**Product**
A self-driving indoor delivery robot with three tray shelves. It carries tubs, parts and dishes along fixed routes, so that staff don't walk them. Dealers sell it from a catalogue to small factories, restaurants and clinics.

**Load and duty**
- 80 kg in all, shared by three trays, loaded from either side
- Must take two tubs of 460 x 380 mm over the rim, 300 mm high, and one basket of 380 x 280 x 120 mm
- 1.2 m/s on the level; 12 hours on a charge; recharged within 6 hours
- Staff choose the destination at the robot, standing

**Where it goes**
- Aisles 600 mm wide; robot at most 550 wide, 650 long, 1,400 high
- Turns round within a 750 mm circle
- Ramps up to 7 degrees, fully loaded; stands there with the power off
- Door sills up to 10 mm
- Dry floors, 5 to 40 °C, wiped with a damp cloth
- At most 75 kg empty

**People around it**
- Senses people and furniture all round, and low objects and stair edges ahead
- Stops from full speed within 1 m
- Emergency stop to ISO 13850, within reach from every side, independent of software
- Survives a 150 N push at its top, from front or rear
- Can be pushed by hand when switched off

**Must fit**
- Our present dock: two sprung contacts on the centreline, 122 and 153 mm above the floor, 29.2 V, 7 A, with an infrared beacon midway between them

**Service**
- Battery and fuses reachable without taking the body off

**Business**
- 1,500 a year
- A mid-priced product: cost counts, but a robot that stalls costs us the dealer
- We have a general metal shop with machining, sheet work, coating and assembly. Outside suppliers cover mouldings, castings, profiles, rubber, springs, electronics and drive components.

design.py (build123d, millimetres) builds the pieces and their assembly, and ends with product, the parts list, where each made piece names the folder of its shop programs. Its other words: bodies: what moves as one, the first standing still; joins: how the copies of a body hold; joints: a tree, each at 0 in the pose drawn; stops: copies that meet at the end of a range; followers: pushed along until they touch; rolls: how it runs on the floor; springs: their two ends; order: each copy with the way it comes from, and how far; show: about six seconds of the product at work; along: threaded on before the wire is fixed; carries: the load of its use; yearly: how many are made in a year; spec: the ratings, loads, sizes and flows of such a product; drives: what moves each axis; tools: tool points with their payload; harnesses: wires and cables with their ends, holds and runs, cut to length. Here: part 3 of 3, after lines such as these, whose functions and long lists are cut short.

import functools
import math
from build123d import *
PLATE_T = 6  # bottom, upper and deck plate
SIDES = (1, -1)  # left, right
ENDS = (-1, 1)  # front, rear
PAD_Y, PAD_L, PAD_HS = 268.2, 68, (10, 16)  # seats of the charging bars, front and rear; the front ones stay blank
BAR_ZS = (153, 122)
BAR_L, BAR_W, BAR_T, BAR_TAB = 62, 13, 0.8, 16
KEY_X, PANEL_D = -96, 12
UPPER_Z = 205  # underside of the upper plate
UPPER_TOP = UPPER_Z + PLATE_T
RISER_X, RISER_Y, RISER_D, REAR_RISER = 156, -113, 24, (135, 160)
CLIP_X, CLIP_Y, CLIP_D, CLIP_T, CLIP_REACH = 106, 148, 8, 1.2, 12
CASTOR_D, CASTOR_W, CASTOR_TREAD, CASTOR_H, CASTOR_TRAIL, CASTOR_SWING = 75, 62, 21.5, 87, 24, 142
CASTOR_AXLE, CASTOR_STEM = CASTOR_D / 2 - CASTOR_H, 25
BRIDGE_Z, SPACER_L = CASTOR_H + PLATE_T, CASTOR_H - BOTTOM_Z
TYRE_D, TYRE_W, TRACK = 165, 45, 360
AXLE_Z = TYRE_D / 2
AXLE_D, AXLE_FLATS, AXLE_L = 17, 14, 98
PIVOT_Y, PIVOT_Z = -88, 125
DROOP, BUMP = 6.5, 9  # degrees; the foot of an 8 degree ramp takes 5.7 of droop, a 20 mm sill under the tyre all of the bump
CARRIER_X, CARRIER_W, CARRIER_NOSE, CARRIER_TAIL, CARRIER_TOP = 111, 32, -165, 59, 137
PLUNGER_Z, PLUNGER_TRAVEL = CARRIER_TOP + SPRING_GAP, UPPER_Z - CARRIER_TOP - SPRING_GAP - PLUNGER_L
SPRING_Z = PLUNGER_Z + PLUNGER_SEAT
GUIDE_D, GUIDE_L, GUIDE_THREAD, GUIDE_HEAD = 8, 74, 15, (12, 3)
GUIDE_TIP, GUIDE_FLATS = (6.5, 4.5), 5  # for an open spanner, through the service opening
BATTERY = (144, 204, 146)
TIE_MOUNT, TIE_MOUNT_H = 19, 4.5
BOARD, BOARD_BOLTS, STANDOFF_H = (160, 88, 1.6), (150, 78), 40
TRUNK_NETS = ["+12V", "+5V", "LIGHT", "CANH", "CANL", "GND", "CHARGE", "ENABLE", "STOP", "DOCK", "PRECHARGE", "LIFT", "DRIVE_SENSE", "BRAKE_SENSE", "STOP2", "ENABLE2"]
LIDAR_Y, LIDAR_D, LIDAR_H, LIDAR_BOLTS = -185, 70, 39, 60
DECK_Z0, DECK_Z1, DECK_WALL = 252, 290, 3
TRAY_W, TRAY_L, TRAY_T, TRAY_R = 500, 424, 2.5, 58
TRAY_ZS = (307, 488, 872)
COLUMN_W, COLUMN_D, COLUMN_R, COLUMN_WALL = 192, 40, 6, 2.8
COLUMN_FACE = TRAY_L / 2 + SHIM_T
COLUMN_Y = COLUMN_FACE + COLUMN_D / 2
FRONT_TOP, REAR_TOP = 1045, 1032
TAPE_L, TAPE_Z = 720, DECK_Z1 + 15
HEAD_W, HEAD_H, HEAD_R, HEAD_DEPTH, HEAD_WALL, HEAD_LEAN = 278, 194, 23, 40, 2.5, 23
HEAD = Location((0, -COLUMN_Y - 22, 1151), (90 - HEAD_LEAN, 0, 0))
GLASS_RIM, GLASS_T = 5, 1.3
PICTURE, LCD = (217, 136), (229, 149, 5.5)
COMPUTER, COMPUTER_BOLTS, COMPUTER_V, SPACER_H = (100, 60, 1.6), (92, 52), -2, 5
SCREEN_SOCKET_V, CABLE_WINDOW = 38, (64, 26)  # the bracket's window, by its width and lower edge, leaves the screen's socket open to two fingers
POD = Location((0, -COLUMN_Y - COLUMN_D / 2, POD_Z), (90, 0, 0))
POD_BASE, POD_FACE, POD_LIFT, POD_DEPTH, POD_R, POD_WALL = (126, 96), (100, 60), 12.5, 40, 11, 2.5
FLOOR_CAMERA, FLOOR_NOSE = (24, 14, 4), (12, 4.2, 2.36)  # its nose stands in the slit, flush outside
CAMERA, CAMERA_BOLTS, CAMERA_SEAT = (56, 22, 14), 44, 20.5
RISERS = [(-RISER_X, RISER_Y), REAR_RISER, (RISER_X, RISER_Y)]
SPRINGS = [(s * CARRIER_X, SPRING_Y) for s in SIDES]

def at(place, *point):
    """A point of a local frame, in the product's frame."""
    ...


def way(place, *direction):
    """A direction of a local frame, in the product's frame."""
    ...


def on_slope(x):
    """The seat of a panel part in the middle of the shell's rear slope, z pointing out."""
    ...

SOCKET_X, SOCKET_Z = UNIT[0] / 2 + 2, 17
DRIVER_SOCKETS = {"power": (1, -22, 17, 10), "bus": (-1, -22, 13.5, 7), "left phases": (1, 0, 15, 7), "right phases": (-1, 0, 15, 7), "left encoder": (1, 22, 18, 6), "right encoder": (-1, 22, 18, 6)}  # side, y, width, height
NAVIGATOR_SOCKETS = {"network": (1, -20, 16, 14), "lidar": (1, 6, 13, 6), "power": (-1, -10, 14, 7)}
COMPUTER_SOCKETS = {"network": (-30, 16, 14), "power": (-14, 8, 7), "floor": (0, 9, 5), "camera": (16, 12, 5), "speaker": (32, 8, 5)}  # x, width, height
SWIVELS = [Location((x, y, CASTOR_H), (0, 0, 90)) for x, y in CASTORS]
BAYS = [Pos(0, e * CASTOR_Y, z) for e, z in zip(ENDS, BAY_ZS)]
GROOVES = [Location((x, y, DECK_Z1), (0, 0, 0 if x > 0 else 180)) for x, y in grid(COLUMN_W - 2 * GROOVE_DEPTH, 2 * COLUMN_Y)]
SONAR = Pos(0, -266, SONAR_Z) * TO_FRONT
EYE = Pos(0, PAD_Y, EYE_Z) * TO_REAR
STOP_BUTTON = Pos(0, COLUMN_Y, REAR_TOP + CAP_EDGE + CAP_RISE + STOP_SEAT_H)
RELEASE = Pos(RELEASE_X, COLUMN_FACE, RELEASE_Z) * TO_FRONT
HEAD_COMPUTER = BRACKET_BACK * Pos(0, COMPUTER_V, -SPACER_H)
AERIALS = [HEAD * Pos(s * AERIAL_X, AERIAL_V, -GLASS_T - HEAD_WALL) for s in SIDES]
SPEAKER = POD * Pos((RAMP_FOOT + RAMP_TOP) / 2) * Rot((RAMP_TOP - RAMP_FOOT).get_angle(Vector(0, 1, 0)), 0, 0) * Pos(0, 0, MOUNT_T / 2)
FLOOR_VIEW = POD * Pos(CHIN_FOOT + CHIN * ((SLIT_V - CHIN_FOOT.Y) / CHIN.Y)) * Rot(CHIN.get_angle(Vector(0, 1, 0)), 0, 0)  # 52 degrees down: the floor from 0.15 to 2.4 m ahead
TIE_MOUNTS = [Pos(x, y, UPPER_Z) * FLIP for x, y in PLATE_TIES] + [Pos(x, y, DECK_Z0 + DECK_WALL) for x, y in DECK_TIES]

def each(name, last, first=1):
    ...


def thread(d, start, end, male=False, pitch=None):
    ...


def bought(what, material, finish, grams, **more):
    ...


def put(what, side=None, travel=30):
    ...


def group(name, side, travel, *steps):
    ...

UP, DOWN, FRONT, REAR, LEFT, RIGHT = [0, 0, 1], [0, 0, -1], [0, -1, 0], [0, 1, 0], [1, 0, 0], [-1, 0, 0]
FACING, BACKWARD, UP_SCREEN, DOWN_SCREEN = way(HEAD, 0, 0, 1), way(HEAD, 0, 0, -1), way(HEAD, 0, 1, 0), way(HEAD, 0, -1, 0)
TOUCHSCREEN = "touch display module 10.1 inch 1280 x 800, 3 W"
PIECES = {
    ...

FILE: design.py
    "Touch glass": bought(TOUCHSCREEN, "glass", "#15141a paint", 65),
    "Display": bought(TOUCHSCREEN, "glass", "#f4f0ff paint", 290),
    "Display computer": bought("Android display computer board with Wi-Fi and 4G, 12 V 6 W", "FR4", "#1d5a36 plastic", 75),
    "Aerial": bought("self-adhesive aerial, Wi-Fi and 4G, with U.FL lead", "polyimide", "black plastic", 2),
    "Depth camera": bought("colour and depth camera module, USB, 5 V 2 W", "aluminium", "black paint", 35, threads=[thread(3, (s * CAMERA_BOLTS / 2, 0, 0), (s * CAMERA_BOLTS / 2, 0, 6)) for s in SIDES]),
    "Floor camera": bought("time-of-flight depth module, 100 x 100 points, 70 x 60 degrees, 2.5 m, serial, 5 V 1 W", "PC", "black plastic", 2.5),
    "Speaker": bought("self-adhesive box loudspeaker 50 x 12, 8 ohm 2 W", "ABS", "black plastic", 9),
    "Grommet": bought("rubber grommet for a 26 mm hole, 26 x 21, 6 mm panel", "rubber", "black rubber", 3),
    "Pod grommet": bought("rubber grommet for a 22 mm hole, 22 x 17, 3 mm panel", "rubber", "black rubber", 2),
    "Lead grommet": bought("push-in rubber grommet for an 8 mm hole, bore 5", "rubber", "black rubber", 0.4),
    "Tie mount": bought("self-adhesive cable tie mount 19 x 19", "pa6", "white plastic", 0.6),
    "Cable clip": bought("nylon P-clip 8 mm, 10 wide, M4, black", "pa6", "black plastic", 0.75, flexible=True),
    **{name: bought(f"brass board pillar M3 x {high}, with a 6 mm stud", "brass", "brass", grams,
                    threads=[thread(3, (0, 0, 0), (0, 0, -6), True), thread(3, (0, 0, high), (0, 0, max(1, high - 7)))])
       for name, high, grams in (("Standoff", STANDOFF_H, 8.8), ("Short standoff", SPACER_H, 1.2))},
    "Large tub": bought("storage tub 37 l", "PP", "#e4e1dc plastic", 950, prop=True),
    "Tub": bought("storage tub 31 l", "PP", "#e6e2e6 plastic", 750, prop=True),
    "Basket": bought("parts basket 8 l", "PP", "#ddd6e0 plastic", 300, prop=True),
}
for name in ("Tray screw", "Head screw", "Cover screw"):
    PIECES[name]["finish"] = "blackened steel"
PIECES["Spring guide"]["threads"] = [thread(GUIDE_D, *[(0, 0, GUIDE_L - GUIDE_TIP[1] - z) for z in (0, GUIDE_THREAD)], True)]
PIECES["Upper plate"]["threads"] = [thread(GUIDE_D, (x, y, 0), (x, y, PLATE_T)) for x, y in SPRINGS]

STATOR_PARTS = ("Motor axle", "Motor stator", "Motor winding", "Motor encoder", "Drum bearing inner", "Cover bearing inner", "Brake body")
ROTOR_PARTS = ("Motor drum", "Motor magnets", "Motor cover", "Drum bearing outer", "Cover bearing outer", "Tyre", "Brake disc")
bodies = {"chassis": ["Bottom plate-1"], "stop head": ["Stop mushroom-1"], "release head": ["Release button-1"]}
joints, stops, followers, springs, drives, wheel_units = [], [], [], [], [], []
CASTOR_STEPS = [put([f"Castor stem-{k}", f"Castor hood-{k}", *each("Castor wheel", 2 * k, 2 * k - 1)], DOWN, 60) for k in range(1, 5)]
for k, (side, s) in enumerate(zip(("left", "right"), SIDES), 1):
    carrier, wheel, suspension, plunger = f"{side} carrier", f"{side} wheel", f"{side} suspension", f"{side} plunger"
    stator, rotor = ([f"{part}-{k}" for part in parts] for parts in (STATOR_PARTS, ROTOR_PARTS))
    bushes, motor_screws = each("Bush", 2 * k, 2 * k - 1), each("Motor screw", 6 * k, 6 * k - 5)
    clamp_screws, arm_screws = (each(name, 4 * k, 4 * k - 3) for name in ("Clamp screw", "Arm screw"))
    bodies[carrier] = [*[f"{part}-{k}" for part in ("Wheel carrier", "Axle clamp", "Castor arm", "Castor stem", "Castor nut")], *bushes, *clamp_screws, *arm_screws, *stator]
    bodies[wheel] = rotor + motor_screws
    bodies[plunger] = [f"Spring plunger-{k}"]
    joints += [{"name": suspension, "type": "hinge", "on": "chassis", "moves": carrier, "at": [s * CARRIER_X, PIVOT_Y, PIVOT_Z], "axis": LEFT, "range": [-DROOP, BUMP], "holds_by": "load"},
               {"name": wheel, "type": "hinge", "on": carrier, "moves": wheel, "at": [s * TRACK / 2, 0, AXLE_Z], "axis": LEFT},
               {"name": plunger, "type": "slide", "on": "chassis", "moves": plunger, "at": [*SPRINGS[k - 1], PLUNGER_Z], "axis": UP, "range": [0, PLUNGER_TRAVEL]}]
    stops += [{"joint": suspension, "at": angle, "between": [f"Wheel carrier-{k}", f"Buffer-{n}"]} for angle, n in ((-DROOP, k), (BUMP, k + 2))]
    stops += [{"joint": plunger, "at": lift, "between": [f"Spring plunger-{k}", part]} for lift, part in ((0, f"Spring guide-{k}"), (PLUNGER_TRAVEL, "Upper plate-1"))]
    followers.append({"joint": plunger, "between": [f"Spring plunger-{k}", f"Wheel carrier-{k}"], "toward": -1})
    springs.append({"copy": f"Pitch spring-{k}", "from": [plunger, [*SPRINGS[k - 1], SPRING_Z]], "to": ["chassis", [*SPRINGS[k - 1], UPPER_Z]]})
    drives.append({"joint": wheel, "by": [f"Motor stator-{k}", f"Motor magnets-{k}"], "rated": 8, "peak": 20, "speed": 834, "brake": True})  # 1.2 m/s
    # The motor is bought closed; its cover screws are a step of their own
    wheel_units += group(f"{side} wheel unit", UP, 220, put(f"Wheel carrier-{k}"), put(bushes[0], LEFT), put(bushes[1], RIGHT),
                         put(f"Castor arm-{k}", DOWN), put(arm_screws, DOWN), CASTOR_STEPS[k - 1], put(f"Castor nut-{k}", UP),
                         *group(f"{side} motor", DOWN, 40, put(stator + rotor), put(motor_screws, [-s, 0, 0])), put(f"Axle clamp-{k}", DOWN), put(clamp_screws, DOWN))
    wheel_units.append(put(f"Pivot screw-{k}", [s, 0, 0], 80))  # 12 N m: its shoulder seats on aluminium
for k, (corner, seat, swivel) in enumerate(zip(("front left", "front right", "rear left", "rear right"), ("left carrier", "right carrier", "chassis", "chassis"), SWIVELS), 1):
    bodies[f"{corner} castor"] = [f"Castor hood-{k}"]
    joints.append({"name": f"{corner} swivel", "type": "hinge", "on": seat, "moves": f"{corner} castor", "at": at(swivel, 0, 0, 0), "axis": UP})
    for twin, copy in zip("ab", each("Castor wheel", 2 * k, 2 * k - 1)):
        bodies[f"{corner} roller {twin}"] = [copy]
        joints.append({"name": f"{corner} roller {twin}", "type": "hinge", "on": f"{corner} castor", "moves": f"{corner} roller {twin}", "at": at(swivel, CASTOR_TRAIL, 0, CASTOR_AXLE), "axis": LEFT})
joints += [{"name": "stop button", "type": "slide", "on": "chassis", "moves": "stop head", "at": at(STOP_BUTTON, 0, 0, 24), "axis": DOWN, "range": [0, 4], "holds_by": ["Stop button-1", "Stop mushroom-1"]},
           {"name": "release button", "type": "slide", "on": "chassis", "moves": "release head", "at": at(RELEASE, 0, 0, 1), "axis": REAR, "range": [0, 1.5]}]

COLUMNS = ["Front column-1", "Front column-1", "Rear column-1", "Rear column-1"]
DIFFUSERS = each("Front diffuser", 2) + each("Rear diffuser", 2)
JOINS = [
    *[[bush, f"Wheel carrier-{k // 2 + 1}", "press"] for k, bush in enumerate(each("Bush", 4))],  # sold over size for an H7 seat
    *[[insert, "Deck cover-1", "press"] for insert in each("Insert", 4)],  # knurled, and set with heat
    *[[part, plate, "snap"] for part, plate in zip(each("Grommet", 5), ["Upper plate-1"] * 3 + ["Deck plate-1"] * 2)],
    ["Pod grommet-1", "Front column-1", "snap"], *[[part, "Deck plate-1", "press"] for part in each("Lead grommet", 4)],
    *[[part, "Base shell-1", "glue"] for part in ("Slot liner-1", "Sonar-1", "Docking eye-1", *each("Charging bar", 2))],
    *[[part, post, "glue"] for parts in (each("Light strip", 4), DIFFUSERS) for part, post in zip(parts, COLUMNS)],
    *[[part, "Head bezel-1", "glue"] for part in ("Touch glass-1", *each("Aerial", 2))],
    *[[mount, seat, "glue"] for mount, seat in zip(each("Tie mount", 8), ["Upper plate-1"] * 5 + ["Deck cover-1"] * 3)],
    ["Battery pad-1", "Bottom plate-1", "glue"], ["Camera window-1", "Camera pod-1", "glue"], ["Speaker-1", "Camera mount-1", "glue"],
    ["Floor camera-1", "Camera pod-1", "glue"], ["Deck hatch-1", "Deck cover-1", "rests"], ["Deck mat-1", "Deck plate-1", "rests"],
    *[[cargo, tray, "rests"] for cargo, tray in zip(("Basket-1", "Tub-1", "Large tub-1"), each("Tray", 3))],
]

ORDER = [
    put("Bottom plate-1"), put(each("Spacer", 4), UP), put(each("Bridge screw", 4), DOWN), put("Castor bridge-1", UP), put(each("Bridge screw", 8, 5), UP),
    put(each("Pillar", 2), UP), put(each("Frame screw", 2), DOWN, 60), *CASTOR_STEPS[2:], put(each("Castor nut", 4, 3), UP),
    put(each("Pivot fork", 2), UP), put(each("Fork screw", 4), DOWN), put(each("Buffer", 2), UP), put("Battery pad-1", UP), *wheel_units,
    put(["Computer shelf-1", "Driver shelf-1"], UP, 150), put(each("Shelf screw", 6), UP), put(each("Battery stop", 2), UP, 150), put(each("Angle screw", 4), UP),
    put(["Navigation computer-1", "Servo driver-1"], UP, 130), put(each("Unit screw", 8), UP), put(each("Cable clip", 2), UP), put(each("Clip screw", 2), UP),
    put(each("Standoff", 8), UP), put(["Control board-1", "Power board-1"], UP, 90), put(each("Board screw", 8), UP),
    *group("upper frame", UP, 60, put("Upper plate-1"), put(each("Grommet", 3), UP), put(each("Slot post", 4), UP), put(each("Post screw", 4), DOWN),
           put(each("Spacer", 6, 5), DOWN), put(each("Frame screw", 4, 3), UP), put(each("Buffer", 4, 3), DOWN), put(each("Tie mount", 5), DOWN),
           # A lever press holds each plunger home while its guide is screwed in
           put(each("Pitch spring", 2), DOWN), put(each("Spring plunger", 2), DOWN, 120), put(each("Spring guide", 2), DOWN, 90), put(each("Guide nut", 2), UP)),
    put(each("Frame screw", 10, 5), UP),
    *group("shell", UP, 240, put("Base shell-1"), put("Sonar-1", REAR), put("Docking eye-1", FRONT), put(each("Charging bar", 2), REAR),
           put("Key switch-1", way(on_slope(KEY_X), 0, 0, 1)), put("Panel nut-1", way(on_slope(KEY_X), 0, 0, -1)),
           put("Charge socket-1", way(on_slope(0), 0, 0, 1)), put("Panel nut-2", way(on_slope(0), 0, 0, -1)), put("Slot liner-1", UP)),
    put(each("Shell screw", 4), UP),
    *group("mast", UP, 60, put("Deck plate-1"), put(each("Grommet", 5, 4), UP), put(each("Lead grommet", 4), DOWN),
           put(["Front column-1", "Rear column-1"], UP), put(each("Column screw", 8), DOWN),
           put(["Release switch-1", "Release button-1"], FRONT), {"put": ["Panel nut-3"], "path": [[0, 20, 0], [0, 0, 50]]},
           put(each("Light strip", 4)[::2], LEFT), put(each("Light strip", 4)[1::2], RIGHT),
           *group("deck underside", DOWN, 50, put("Deck cover-1"), put(each("Insert", 4), UP), put(each("Tie mount", 8, 6), UP)), put(each("Cover screw", 4), UP),
           put(DIFFUSERS[::2], LEFT), put(DIFFUSERS[1::2], RIGHT)),
    put(each("Deck screw", 4), UP),
    # Service goes the other way: with the lowest tray, mat, hatch and lid out, fuses and plugs lie open, and battery and lidar lift out. Each shelf is then unscrewed from above,
    # moved 40 toward the middle and lifted out with its unit and board. Mast, shell, upper plate and suspension stay as they are.
    {"group": "lidar", "steps": [put("Lidar plate-1"), put("Lidar-1", UP), put(each("Lidar screw", 4), DOWN)]},
    {"put": ["@lidar"], "path": [[0, 42, 0], [0, 0, 110]]}, put(each("Shelf screw", 10, 7), UP, 100),
    {"put": ["Battery-1"], "path": [[0, 0, 235], [400, 0, 0]]}, put(each("Battery strap", 2), UP, 100), put(each("Strap screw", 4), UP, 100),
    {"put": ["Slot lid-1"], "path": [[0, 0, 12], [0, 480, 0]]}, put(each("Lid screw", 4), UP, 80), put("Deck hatch-1", UP), put("Deck mat-1", UP),
    put("Pod grommet-1", FRONT), *group("camera", FRONT, 60, put("Camera mount-1"), put("Depth camera-1", FRONT), put(each("Camera screw", 2), REAR)),
    put(each("Mount screw", 2), FRONT), put("Speaker-1", FRONT), *group("pod", FRONT, 60, put("Camera pod-1"), put("Floor camera-1", REAR, 40)),
    put(each("Pod screw", 2), FRONT, 60), put("Camera window-1", FRONT),
    put("Head bracket-1", UP), put(each("Neck screw", 4), UP),
    put(each("Short standoff", 4), BACKWARD), put("Display computer-1", BACKWARD), put(each("Computer screw", 4), BACKWARD),
    *group("face", FACING, 80, put("Head bezel-1"), put(["Touch glass-1", "Display-1"], FACING), put(each("Aerial", 2), BACKWARD, 50)),
    put(each("Head screw", 4), BACKWARD, 50), put("Head back-1", REAR, 80), put(each("Head screw", 9, 5), BACKWARD),
    *group("cap", UP, 50, put("Column cap-1"), put(["Stop button-1", "Stop mushroom-1"], UP), put("Stop button nut-1", DOWN)), put(each("Cap screw", 2), FRONT),
    *[step for k in (1, 2, 3) for step in (put(f"Tray-{k}", LEFT, 480), put(each("Tray shim", 2 * k, 2 * k - 1), UP),
                                           put(each("Tray screw", 4 * k, 4 * k - 3), REAR), put(each("Tray screw", 4 * k + 12, 4 * k + 9), FRONT))],
    {"put": ["Basket-1", "Tub-1", "Large tub-1"], "path": [[0, 0, 16], [560, 0, 0]]},
]

# Rails: BAT 25.6 V from the pack, 20 A fuse; the pack reports charge, current and temperature on CAN by Battery data.
# DRIVE, 13 A (30 A peak), lies behind two relays in series, K1 and K4. The control board closes K4 (ENABLE2), charges the driver through K3 and 10 ohm (PRECHARGE), and closes K1 (ENABLE) once DRIVE_SENSE is up.
# VSW, 3 A, behind the key switch, feeds the converters: +12V 5 A (3.1 A drawn by both computers, lights and relays) and +5V 0.3 A (control board, sonar, docking eye).
# +12V leaves the power board through two fuses: +12V_FRONT, 3.15 A (2.3 A by Trunk to both computers and the front lights), and +12V_REAR, 1 A (0.4 A to the rear lights and the stop button).
# BRAKE, 0.35 A (1.2 A to lift), comes from DRIVE through a 2 A fuse and relay K2 (LIFT), and reaches both wheel brakes by the motor leads: dead drives mean shut brakes.
# They give 2 x 12 N m against the 16.3 N m of 145 kg on 8 degrees, where the tyres need a friction of 0.43 to stand, and 0.52 to stop from the ramp speed of 0.3 m/s.
# The stop button has two channels, STOP and STOP2, and neither needs the microcontroller. Either alone takes RUN from the driver's quick-stop input (1.2 s to rest: 1 m/s2 from full speed),
# and starts its own timer, which shuts the brakes after 1.4 s and opens its drive relay after 1.7 s. The control board reads both channels, tries K3 and K4 singly against DRIVE_SENSE
# and K2 against BRAKE_SENSE, and bars the next start if one sticks.
# PUSH, fused at 2 A, lifts the brakes with the key off, but only while the release button is held, and through the stop button's third contact.
# BARS, 29.2 V 7 A, and CABLE, 29.2 V 6 A, each charge through a diode and a common 10 A fuse; CHARGE tells the control board, which then keeps the drives off.
# Each hub motor's phases and encoder reach the servo driver by its own lead; the driver takes CAN from the control board through Trunk and Drive bus.
# Lidar: navigation computer. Both cameras, speaker, screen, aerials: display computer. Head supply, front lights: Front column. Stop and release buttons, rear lights: Rear column.
# The mast parts from the base at three plug pairs in the risers. The shell's five leads are plugged through the service opening, once it is screwed down.


def socket(board, ref, **more):
    return {"board": f"{board} board-1", "ref": ref, **more}


def end(on, by, point, out, row=LEFT, **more):
    return {"on": on, "by": by, "at": list(point), "out": list(out), "row": list(row), **more}


def unit_end(on, bay, sockets, name, by):
    side, y, _, _ = sockets[name]
    return end(on, by, at(bay, side * SOCKET_X, y, SOCKET_Z), [side, 0, 0], REAR)


driver_end = functools.partial(unit_end, "Servo driver-1", BAYS[1], DRIVER_SOCKETS)
navigator_end = functools.partial(unit_end, "Navigation computer-1", BAYS[0], NAVIGATOR_SOCKETS)


def head_end(name, by):
    x, _, height = COMPUTER_SOCKETS[name]
    return end("Display computer-1", by, at(HEAD_COMPUTER, x, -COMPUTER[1] / 2, -COMPUTER[2] - height / 2), DOWN_SCREEN)


def light_end(k):
    return end(f"Light strip-{k}", "solder", at(GROOVES[k - 1], 1, 0, TAPE_Z - DECK_Z1), DOWN, REAR, pitch=2.5)


def taped(x, z, bundle, column="Front"):
    """Tape inside a column, a finger's length under its open top."""
    y = COLUMN_FACE + COLUMN_WALL + bundle / 2
    return {"by": "tape", "on": f"{column} column-1", "at": [x, -y if column == "Front" else y, z], "along": UP}


def tied(k, bundle, **more):
    """A cable tie on this mount, round a bundle so thick."""
    mount = TIE_MOUNTS[k - 1]
    return {"tie": f"Tie mount-{k}", "at": at(mount, 0, 0, TIE_MOUNT_H + bundle / 2), "along": way(mount, 0, 1, 0), **more}


def link(name, after, a, b, run, cores=(), cable=None, holds=None, cover=None):
    """A harness between two ends, pin to pin. cores: net, size and colour, amps."""
    via = ["a", *run, "b"]
    return {"name": name, "after": after, "ends": {"a": a, "b": b}, "holds": holds or {}, "runs": [{"via": via, "cover": cover} if cover else via],
            "wires": [[net, f"a.{pin}", f"b.{pin}", wire, amps] for pin, (net, wire, amps) in enumerate(cores, 1)], "cables": [{**cable, "from": "a", "to": "b"}] if cable else []}


def motor_lead(k, side, s):
    phases = (("U", "yellow"), ("V", "green"), ("W", "blue"))
    signals = (("+5V", "red"), ("GND", "black"), ("A", "white"), ("B", "grey"), ("HALL_U", "yellow"), ("HALL_V", "green"), ("HALL_W", "blue"))
    return {"name": f"{side} motor lead", "after": "Board screw-1",
            "ends": {"motor": end(f"Motor axle-{k}", "lead", [s * (TRACK / 2 - AXLE_L + 6), AXLE_D / 2, AXLE_Z], REAR, pitch=0.6),
                     "phases": driver_end(f"{side} phases", "MR30"), "encoder": driver_end(f"{side} encoder", "JST PH 7"), "brake": socket("Power", f"J{9 + k}")},
            "holds": {"clip": {"by": f"Cable clip-{k}", "at": [s * CLIP_X, CLIP_Y, BRIDGE_Z + CLIP_D / 2 + CLIP_T], "along": REAR}},
            "runs": [{"via": ["motor", 152, [s * 85, 62, 100], "clip"], "cover": "sleeve"}, ["clip", 67, [s * 98, 179, 108], "phases"], ["clip", 102, [s * 106, 190, 104], [s * 88, 207, 112], "encoder"],
                     ["clip", 128, [s * 108, 166, 115], [s * 105, 150, 145], [s * 84, 135, 165], "brake"]],
            "wires": [[net, f"motor.{pin}", f"phases.{pin}", "AWG16 silicone " + colour, 7] for pin, (net, colour) in enumerate(phases, 1)]
            + [[net, f"motor.{len(phases + signals) + pin}", f"brake.{pin}", *wire] for pin, (net, *wire) in enumerate(pair("BRAKE", "AWG26 silicone", 0.17), 1)],
            "cables": [{"kind": "7x0.08 screened robot cable", "d": 3.8, "from": "motor", "to": "encoder",
                        "cores": [[net, str(len(phases) + pin), str(pin), colour, 0.05] for pin, (net, colour) in enumerate(signals, 1)]}]}


def riser_end(k, by, mates, out):
    """One half of a plug pair in a riser; the base's half has the slack to be drawn up into the slot."""
    return {"by": by, "at": [*RISERS[k], RISER_PLUG_Z], "out": out, "row": LEFT, "mates": mates, "after": "@mast"}


def column_harnesses(k, name, plug, family, lead_in, along_deck, to_lights, holds=None):
    """From a bay up to the riser, from there along the deck's floor to a column's two light strips, and on up the column to the head, or to the stop and release buttons."""
    lights, top_cores = (2 * k + 1, 2 * k + 2), (HEAD_CORES, STOP_CORES)[k]
    riser = link(f"{name} riser", BASE_WIRED, plug, riser_end(k, family, f"{name} column.foot", DOWN), lead_in, 2 * LIGHT_CORES[k] + top_cores + [RELEASE_CORE] * k, holds=holds, cover="braid")
    if name == "Front":
        top, wall = head_end("power", "JST XH 2"), taped(-16, 1018, 4)
        rise, tail = [925, [-120, -210, 262], [-60, -208, 262], [-16, -226, 264], [-3, -COLUMN_Y, 290], [-8, -226, 600], [-17, -220, 960]], [103, [-15, -229, 1058], [-14, -246, 1090]]
    else:
        top, wall = end("Stop button-1", "JST PH 6", at(STOP_BUTTON, -0.5, 0, -20), DOWN, REAR), taped(-26, 1008, 4.6, name)
        rise, tail = [915, [120, 222, 262], [60, 214, 262], [14, 228, 264], [0, COLUMN_Y, 290], [-12, 226, 600], [-26, 220, 960]], [150, [-25, 228, 1026], [-25, 242, 1008], [-24, 242, 980], [-12, 238, 966], [0, 233, 985]]
    mast = {"name": f"{name} column", "after": MAST_WIRED, "holds": {"deck": tied(6 + k, 5.6 + 0.6 * k, after=DECK_WIRED), "wall": wall},
            "ends": {"foot": riser_end(k, family, f"{name} riser.b", UP), "top": top, **{f"light{n}": light_end(n) for n in lights}},
            "runs": [{"via": ["foot", *along_deck, "deck"], "cover": "braid"}, {"via": ["deck", *rise, "wall"], "cover": "twisted"}, ["wall", *tail, "top"],
                     *[{"via": ["deck", *run, [s * 90, ENDS[k] * COLUMN_Y, 280], f"light{n}"], "cover": "sleeve"} for n, s, run in zip(lights, SIDES, to_lights)]],
            "wires": [[net, f"foot.{2 * i + pin}", f"{to}.{pin}", *wire] for i, (to, cores) in enumerate([*[(f"light{n}", LIGHT_CORES[k]) for n in lights], ("top", top_cores)])
                      for pin, (net, *wire) in enumerate(cores, 1)]}
    if name == "Rear":
        mast["ends"]["release"] = end("Release switch-1", "lead", at(RELEASE, 0, 0, -18), REAR, pitch=3)
        mast["runs"].append(["wall", 195, [-29, 228, 1026], [-31, 244, 1008], [-30, 245, 972], [0, 245, 952], [22, 244, 980], "release"])
        mast["wires"] += [["PUSH_OK", "top.6", "release.1", "AWG24 pink", 0.35], [RELEASE_CORE[0], "release.2", "foot.10", *RELEASE_CORE[1:]]]
    return riser, mast


def pair(plus, size, amps):
    return [(plus, size + " red", amps), ("GND", size + " black", amps)]


CAN_PAIR = [("CANH", "AWG26 yellow", 0.03), ("CANL", "AWG26 green", 0.03)]
SERIAL = [("TX", "AWG26 white", 0.01), ("RX", "AWG26 green", 0.01)]
TRUNK_WIRES = [("AWG20 red", 2.3), ("AWG24 orange", 0.2), ("AWG24 blue", 0.35), ("AWG26 yellow", 0.03), ("AWG26 green", 0.03), ("AWG20 black", 2.9), ("AWG26 violet", 0.01),
               *[("AWG26 " + colour, 0.01) for colour in ("white", "grey", "brown", "pink", "orange", "red", "blue", "black", "white")]]
LIGHT_CORES = [[(rail, "AWG24 red", 0.17), ("LIGHT", "AWG24 blue", 0.17)] for rail in ("+12V", "+12V_REAR")]
HEAD_CORES = pair("+12V", "AWG22", 1)
STOP_CORES = [("+12V_REAR", "AWG24 orange", 0.03), ("STOP", "AWG24 yellow", 0.03), ("+12V_REAR", "AWG24 brown", 0.02), ("STOP2", "AWG24 white", 0.02), ("PUSH", "AWG24 grey", 0.35)]
RELEASE_CORE = ("BRAKE", "AWG24 violet", 0.35)
NETWORK_CABLE = {"kind": "Cat6 slim patch cable", "d": 3.6, "amps": 0.1}
RISER_PLUG_Z = 220
BASE_WIRED, DECK_WIRED, MAST_WIRED, HEAD_WIRED = "Board screw-1", "Tie mount-6", "Cover screw-1", "Head screw-1"
SHELL_WIRED, SHELL_PLUGGED, BATTERY_IN = "Panel nut-2", "Shell screw-1", "Strap screw-1"
HARNESSES = [
    link("Battery lead", BATTERY_IN, end("Battery-1", "lead", [-16, BATTERY[1] / 2, 194], REAR, pitch=6), socket("Power", "J1", keyed="female plug"),
         [105, [-24, 134, 205], [-48, 152, 199]], pair("BAT", "AWG12 silicone", 15)[::-1]),
    link("Battery data", BATTERY_IN, end("Battery-1", "lead", [-56, BATTERY[1] / 2, 184], REAR, pitch=1.5), socket("Power", "J12"), [75, [-58, 126, 186]], CAN_PAIR, cover="twisted"),
    link("Drive supply", BASE_WIRED, socket("Power", "J2", keyed="male plug"), driver_end("power", "XT60"), [135, [72, 160, 187], [92, 163, 165], [93, 163, 127]], pair("DRIVE", "AWG12 silicone", 13)[::-1]),
    link("Drive bus", BASE_WIRED, socket("Power", "J7"), driver_end("bus", "JST XH 4"), [100, [-80, 161, 161], [-89, 162, 140], [-82, 163, 115]],
         CAN_PAIR + [("GND", "AWG26 black", 0.03), ("RUN", "AWG26 grey", 0.01)], cover="twisted"),
    *[motor_lead(k, side, s) for k, (side, s) in enumerate(zip(("left", "right"), SIDES), 1)],
    link("Trunk", BASE_WIRED, socket("Power", "J6"), socket("Control", "J1"), [150, [-84, 192, 180], [-132, 142, 192], "rear", 155, [-136, 40, 197], "middle", 76, "front", 110, [-89, -141, 194], [-72, -164, 182]],
         [(net, *wire) for net, wire in zip(["+12V_FRONT>+12V", *TRUNK_NETS[1:]], TRUNK_WIRES)], cover="braid",
         holds={name: tied(k, 6.6, after="@upper frame") for k, name in enumerate(("front", "middle", "rear"), 1)}),
    link("Navigator supply", BASE_WIRED, socket("Control", "J3"), navigator_end("power", "JST XH 4"), [100, [-80, -195, 158], [-91, -195, 135], [-83, -195, 110]], pair("+12V", "AWG22", 1) + SERIAL),
    link("Lidar lead", BASE_WIRED, navigator_end("lidar", "JST PH 4"), end("Lidar-1", "JST GH 4", [0, LIDAR_Y, UPPER_TOP], DOWN),
         [198, [82, -179, 112], [86, -179, 140], [60, -181, 160], [14, -185, 165]], pair("+5V", "AWG26", 0.4) + SERIAL, cover="twisted"),
    link("Sonar lead", SHELL_WIRED, socket("Control", "J4", after=SHELL_PLUGGED), end("Sonar-1", "JST PH 3", at(SONAR, 0, -2, -19), REAR),
         [165, [-58, -149, 158], [-38, -164, 164], [-30, -205, 170], [-6, -228, 184]], pair("+5V", "AWG26", 0.02) + [("SONAR", "AWG26 white", 0.01)]),
    link("Docking eye lead", SHELL_WIRED, socket("Power", "J9", after=SHELL_PLUGGED), end("Docking eye-1", "lead", at(EYE, 0, 0, -14), FRONT, pitch=1.5), [145, [10, 222, 172], [34, 232, 186], [24, 240, 150]],
         pair("+5V", "AWG26", 0.01) + [("DOCK", "AWG26 brown", 0.01)]),
    link("Key switch lead", SHELL_WIRED, socket("Power", "J5", after=SHELL_PLUGGED), end("Key switch-1", "solder", at(on_slope(KEY_X), 0, 0, -22), way(on_slope(KEY_X), 0, 0, -1), pitch=3.5),
         [112, [-68, 174, 184], [-82, 196, 203]], [("KEY", "AWG22 red", 1.9), ("VSW", "AWG22 orange", 1.9)]),
    link("Charge socket lead", SHELL_WIRED, socket("Power", "J4", keyed="white housing", after=SHELL_PLUGGED), end("Charge socket-1", "solder", at(on_slope(0), 0, 0, -18), way(on_slope(0), 0, 0, -1), pitch=5),
         [110, [-14, 208, 172], [-12, 186, 185], [0, 212, 196]], pair("CABLE", "AWG16", 6)),
    {"name": "Charging bars", "after": SHELL_WIRED,
     "ends": {"plug": socket("Power", "J3", keyed="red housing", after=SHELL_PLUGGED), **{f"bar{k}": end(f"Charging bar-{k}", "spade 6.3", [(BAR_T - BAR_L) / 2, PAD_Y - BAR_TAB + 8, z], FRONT, UP) for k, z in enumerate(BAR_ZS, 1)}},
     "runs": [["plug", 130, [-34, 214, 184], [-54, 220, 193], [-44, 230, 160], "bar1"], ["plug", 130, [-36, 210, 171], [-50, 214, 171], [-52, 236, 150], [-42, 234, 124], "bar2"]],
     "wires": [["BARS", "plug.1", "bar1.1", "AWG16 red", 7], ["GND", "plug.2", "bar2.1", "AWG16 black", 7]]},
    *column_harnesses(0, "Front", socket("Control", "J2"), "Micro-Fit 2x3", [195, [-30, -160, 178], [-60, -196, 190], [-120, -216, 196], "plate", 140, [-148, -160, 184], [-154, -134, 162], [-RISER_X, RISER_Y, 180]],
                      [120, [-RISER_X, RISER_Y, 255], [-152, -134, 270]], [[305, [-120, -210, 262], [-40, -202, 259], [40, -206, 259], [74, -228, 261]], [110, [-128, -218, 262], [-104, -226, 261]]],
                      {"plate": tied(4, 5.6, after="@upper frame")}),
    *column_harnesses(1, "Rear", socket("Power", "J8"), "Micro-Fit 2x5", [205, [66, 178, 176], [92, 190, 172], [118, 186, 144], [134, 168, 146], [*REAR_RISER, 180]],
                      [85, [*REAR_RISER, 255], [135, 176, 270]], [[95, [126, 226, 262], [100, 226, 261]], [275, [120, 222, 262], [40, 204, 259], [-40, 212, 259], [-74, 230, 261]]]),
    link("Network riser", BASE_WIRED, navigator_end("network", "RJ45"), riser_end(2, "M8 4", "Network.a", DOWN),
         [145, [110, -212, 126], [126, -226, 165], [138, -216, 192], "plate", 160, [146, -166, 184], [152, -152, 150], [155, -130, 138], [RISER_X, RISER_Y, 160]],
         cable=NETWORK_CABLE, holds={"plate": tied(5, 3.8, after="@upper frame")}),
    link("Network", MAST_WIRED, riser_end(2, "M8 4", "Network riser.b", UP), head_end("network", "RJ45"),
         [95, [153, -130, 274], "deck", 910, [118, -208, 264], [60, -214, 264], [22, -226, 264], [3, -235, 290], [-26, -232, 600], "wall", 78, [-30, -231, 1052], [-30, -248, 1074]],
         cable=NETWORK_CABLE, holds={"deck": tied(8, 3.8, after=DECK_WIRED), "wall": taped(-30, 1022, 4)}),
    link("Camera lead", "Speaker-1", end("Depth camera-1", "JST GH 4", at(POD, 0, POD_LIFT, CAMERA_SEAT), REAR, after="Camera screw-1"), head_end("camera", "JST PH 4"), [75, [2, -245, 1006], [12, -222, 1012], "wall", 93, [15, -229, 1057], [16, -247, 1090]],
         pair("+5V", "AWG26", 0.4) + [("D+", "AWG26 green", 0.01), ("D-", "AWG26 white", 0.01)], cover="twisted", holds={"wall": taped(14, 1030, 2.4)}),
    link("Speaker lead", "Speaker-1", end("Speaker-1", "lead", at(SPEAKER, 25, 0, 4), LEFT, way(SPEAKER, 0, 1, 0), pitch=1.5), head_end("speaker", "JST PH 2"),
         [125, at(POD, 35, -13, 9), at(POD, 24, -1, 6), at(POD, 6, 9, 3), [6, -240, 1004], [26, -221, 1011], "wall", 93, [30, -228, 1057], [32, -246, 1090]],
         [("SPK+", "AWG26 red", 0.5), ("SPK-", "AWG26 black", 0.5)], cover="twisted", holds={"wall": taped(29, 1030, 2)}),
    link("Floor camera lead", "@pod", end("Floor camera-1", "lead", at(FLOOR_VIEW, -FLOOR_CAMERA[0] / 2, -3, -FLOOR_NOSE[2] - 2), RIGHT, way(FLOOR_VIEW, 0, 1, 0), pitch=1.2), head_end("floor", "JST GH 4"),
         [135, at(POD, -32, -24, 18), at(POD, -36, -11, 9), at(POD, -24, -1, 6), at(POD, -5, 10, 3), [-4, -241, 1004], [-2, -222, 1011], "wall", 93, [-1, -229, 1057], [0, -247, 1090]],
         pair("+5V", "AWG26", 0.2) + SERIAL, cover="twisted", holds={"wall": taped(-1, 1030, 2.4)}),

    link("Screen cable", HEAD_WIRED, end("Display-1", "FFC 40", at(HEAD, 0, SCREEN_SOCKET_V + 3, -GLASS_T - LCD[2] - 1.2), UP_SCREEN), end("Display computer-1", "FFC 40", at(HEAD_COMPUTER, 0, COMPUTER[1] / 2, -COMPUTER[2] - 1.2), UP_SCREEN),
         [80, at(HEAD, 0, 68, -16)], cable={"kind": "FFC 40-way 0.5 pitch", "amps": 0.3}),
    *[link(f"Aerial lead {k}", HEAD_WIRED, end(f"Aerial-{k}", "lead", at(AERIALS[k - 1], -s * 18, 0, -1), BACKWARD),
           end("Display computer-1", "U.FL", at(HEAD_COMPUTER, s * 30, 24, -COMPUTER[2]), BACKWARD, exit=UP_SCREEN), [90, at(HEAD, s * 38, 78, -26)], cable={"kind": "coax", "d": 1.13, "amps": 0.01})
      for k, s in enumerate(SIDES, 1)],
]

SWIVEL_NAMES = [joint["name"] for joint in joints if joint["name"].endswith("swivel")]
PAYLOAD_KG = 80

product = {
    "name": "Three-tray delivery robot",
    "yearly": 1500,
    "pieces": PIECES,
    "bodies": bodies,
    "joins": JOINS,
    "joints": joints,
    "stops": stops,
    "followers": followers,
    "springs": springs,
    "drives": drives,
    "rolls": {"along": FRONT, "wheels": [["left wheel", "Tyre-1"], ["right wheel", "Tyre-2"], *[[name, parts[0]] for name, parts in bodies.items() if "roller" in name]]},
    "tools": [{"on": tray, "at": [0, 0, z + TRAY_T], "payload_kg": round(PAYLOAD_KG / 3, 1)} for tray, z in zip(each("Tray", 3), TRAY_ZS)],
    "carries": [{"on": each("Tray", 3), "newtons": round(PAYLOAD_KG * 9.81)}],
    "harnesses": HARNESSES,
    "order": ORDER,
    "show": [
        {"light": True, "seconds": 0.5},
        {"move": {"roll": 800}, "seconds": 2.2},
        {"move": {name: 180 for name in SWIVEL_NAMES}, "seconds": 0.7},
        {"move": {"roll": 150}, "seconds": 1.8},
        {"move": {"stop button": 4}, "seconds": 0.3},
        {"move": {"stop button": 0, "release button": 1.5}, "seconds": 0.4},
        {"move": {"roll": 0}, "seconds": 0.7},
    ],
    "spec": {"size": [TRAY_W, 570, 1240], "grams": 65000, "volts": 25.6, "watts": 60, "run_hours": 12,
             "loads": [{"on": "Head bezel-1", "newtons": 150, "way": REAR, "at": at(HEAD, 0, HEAD_H / 2 - 2, -1)},  # pushed along by its head
                       {"on": "Rear column-1", "newtons": 150, "way": FRONT, "at": [0, COLUMN_Y + COLUMN_D / 2, REAR_TOP - 20]}]},
}
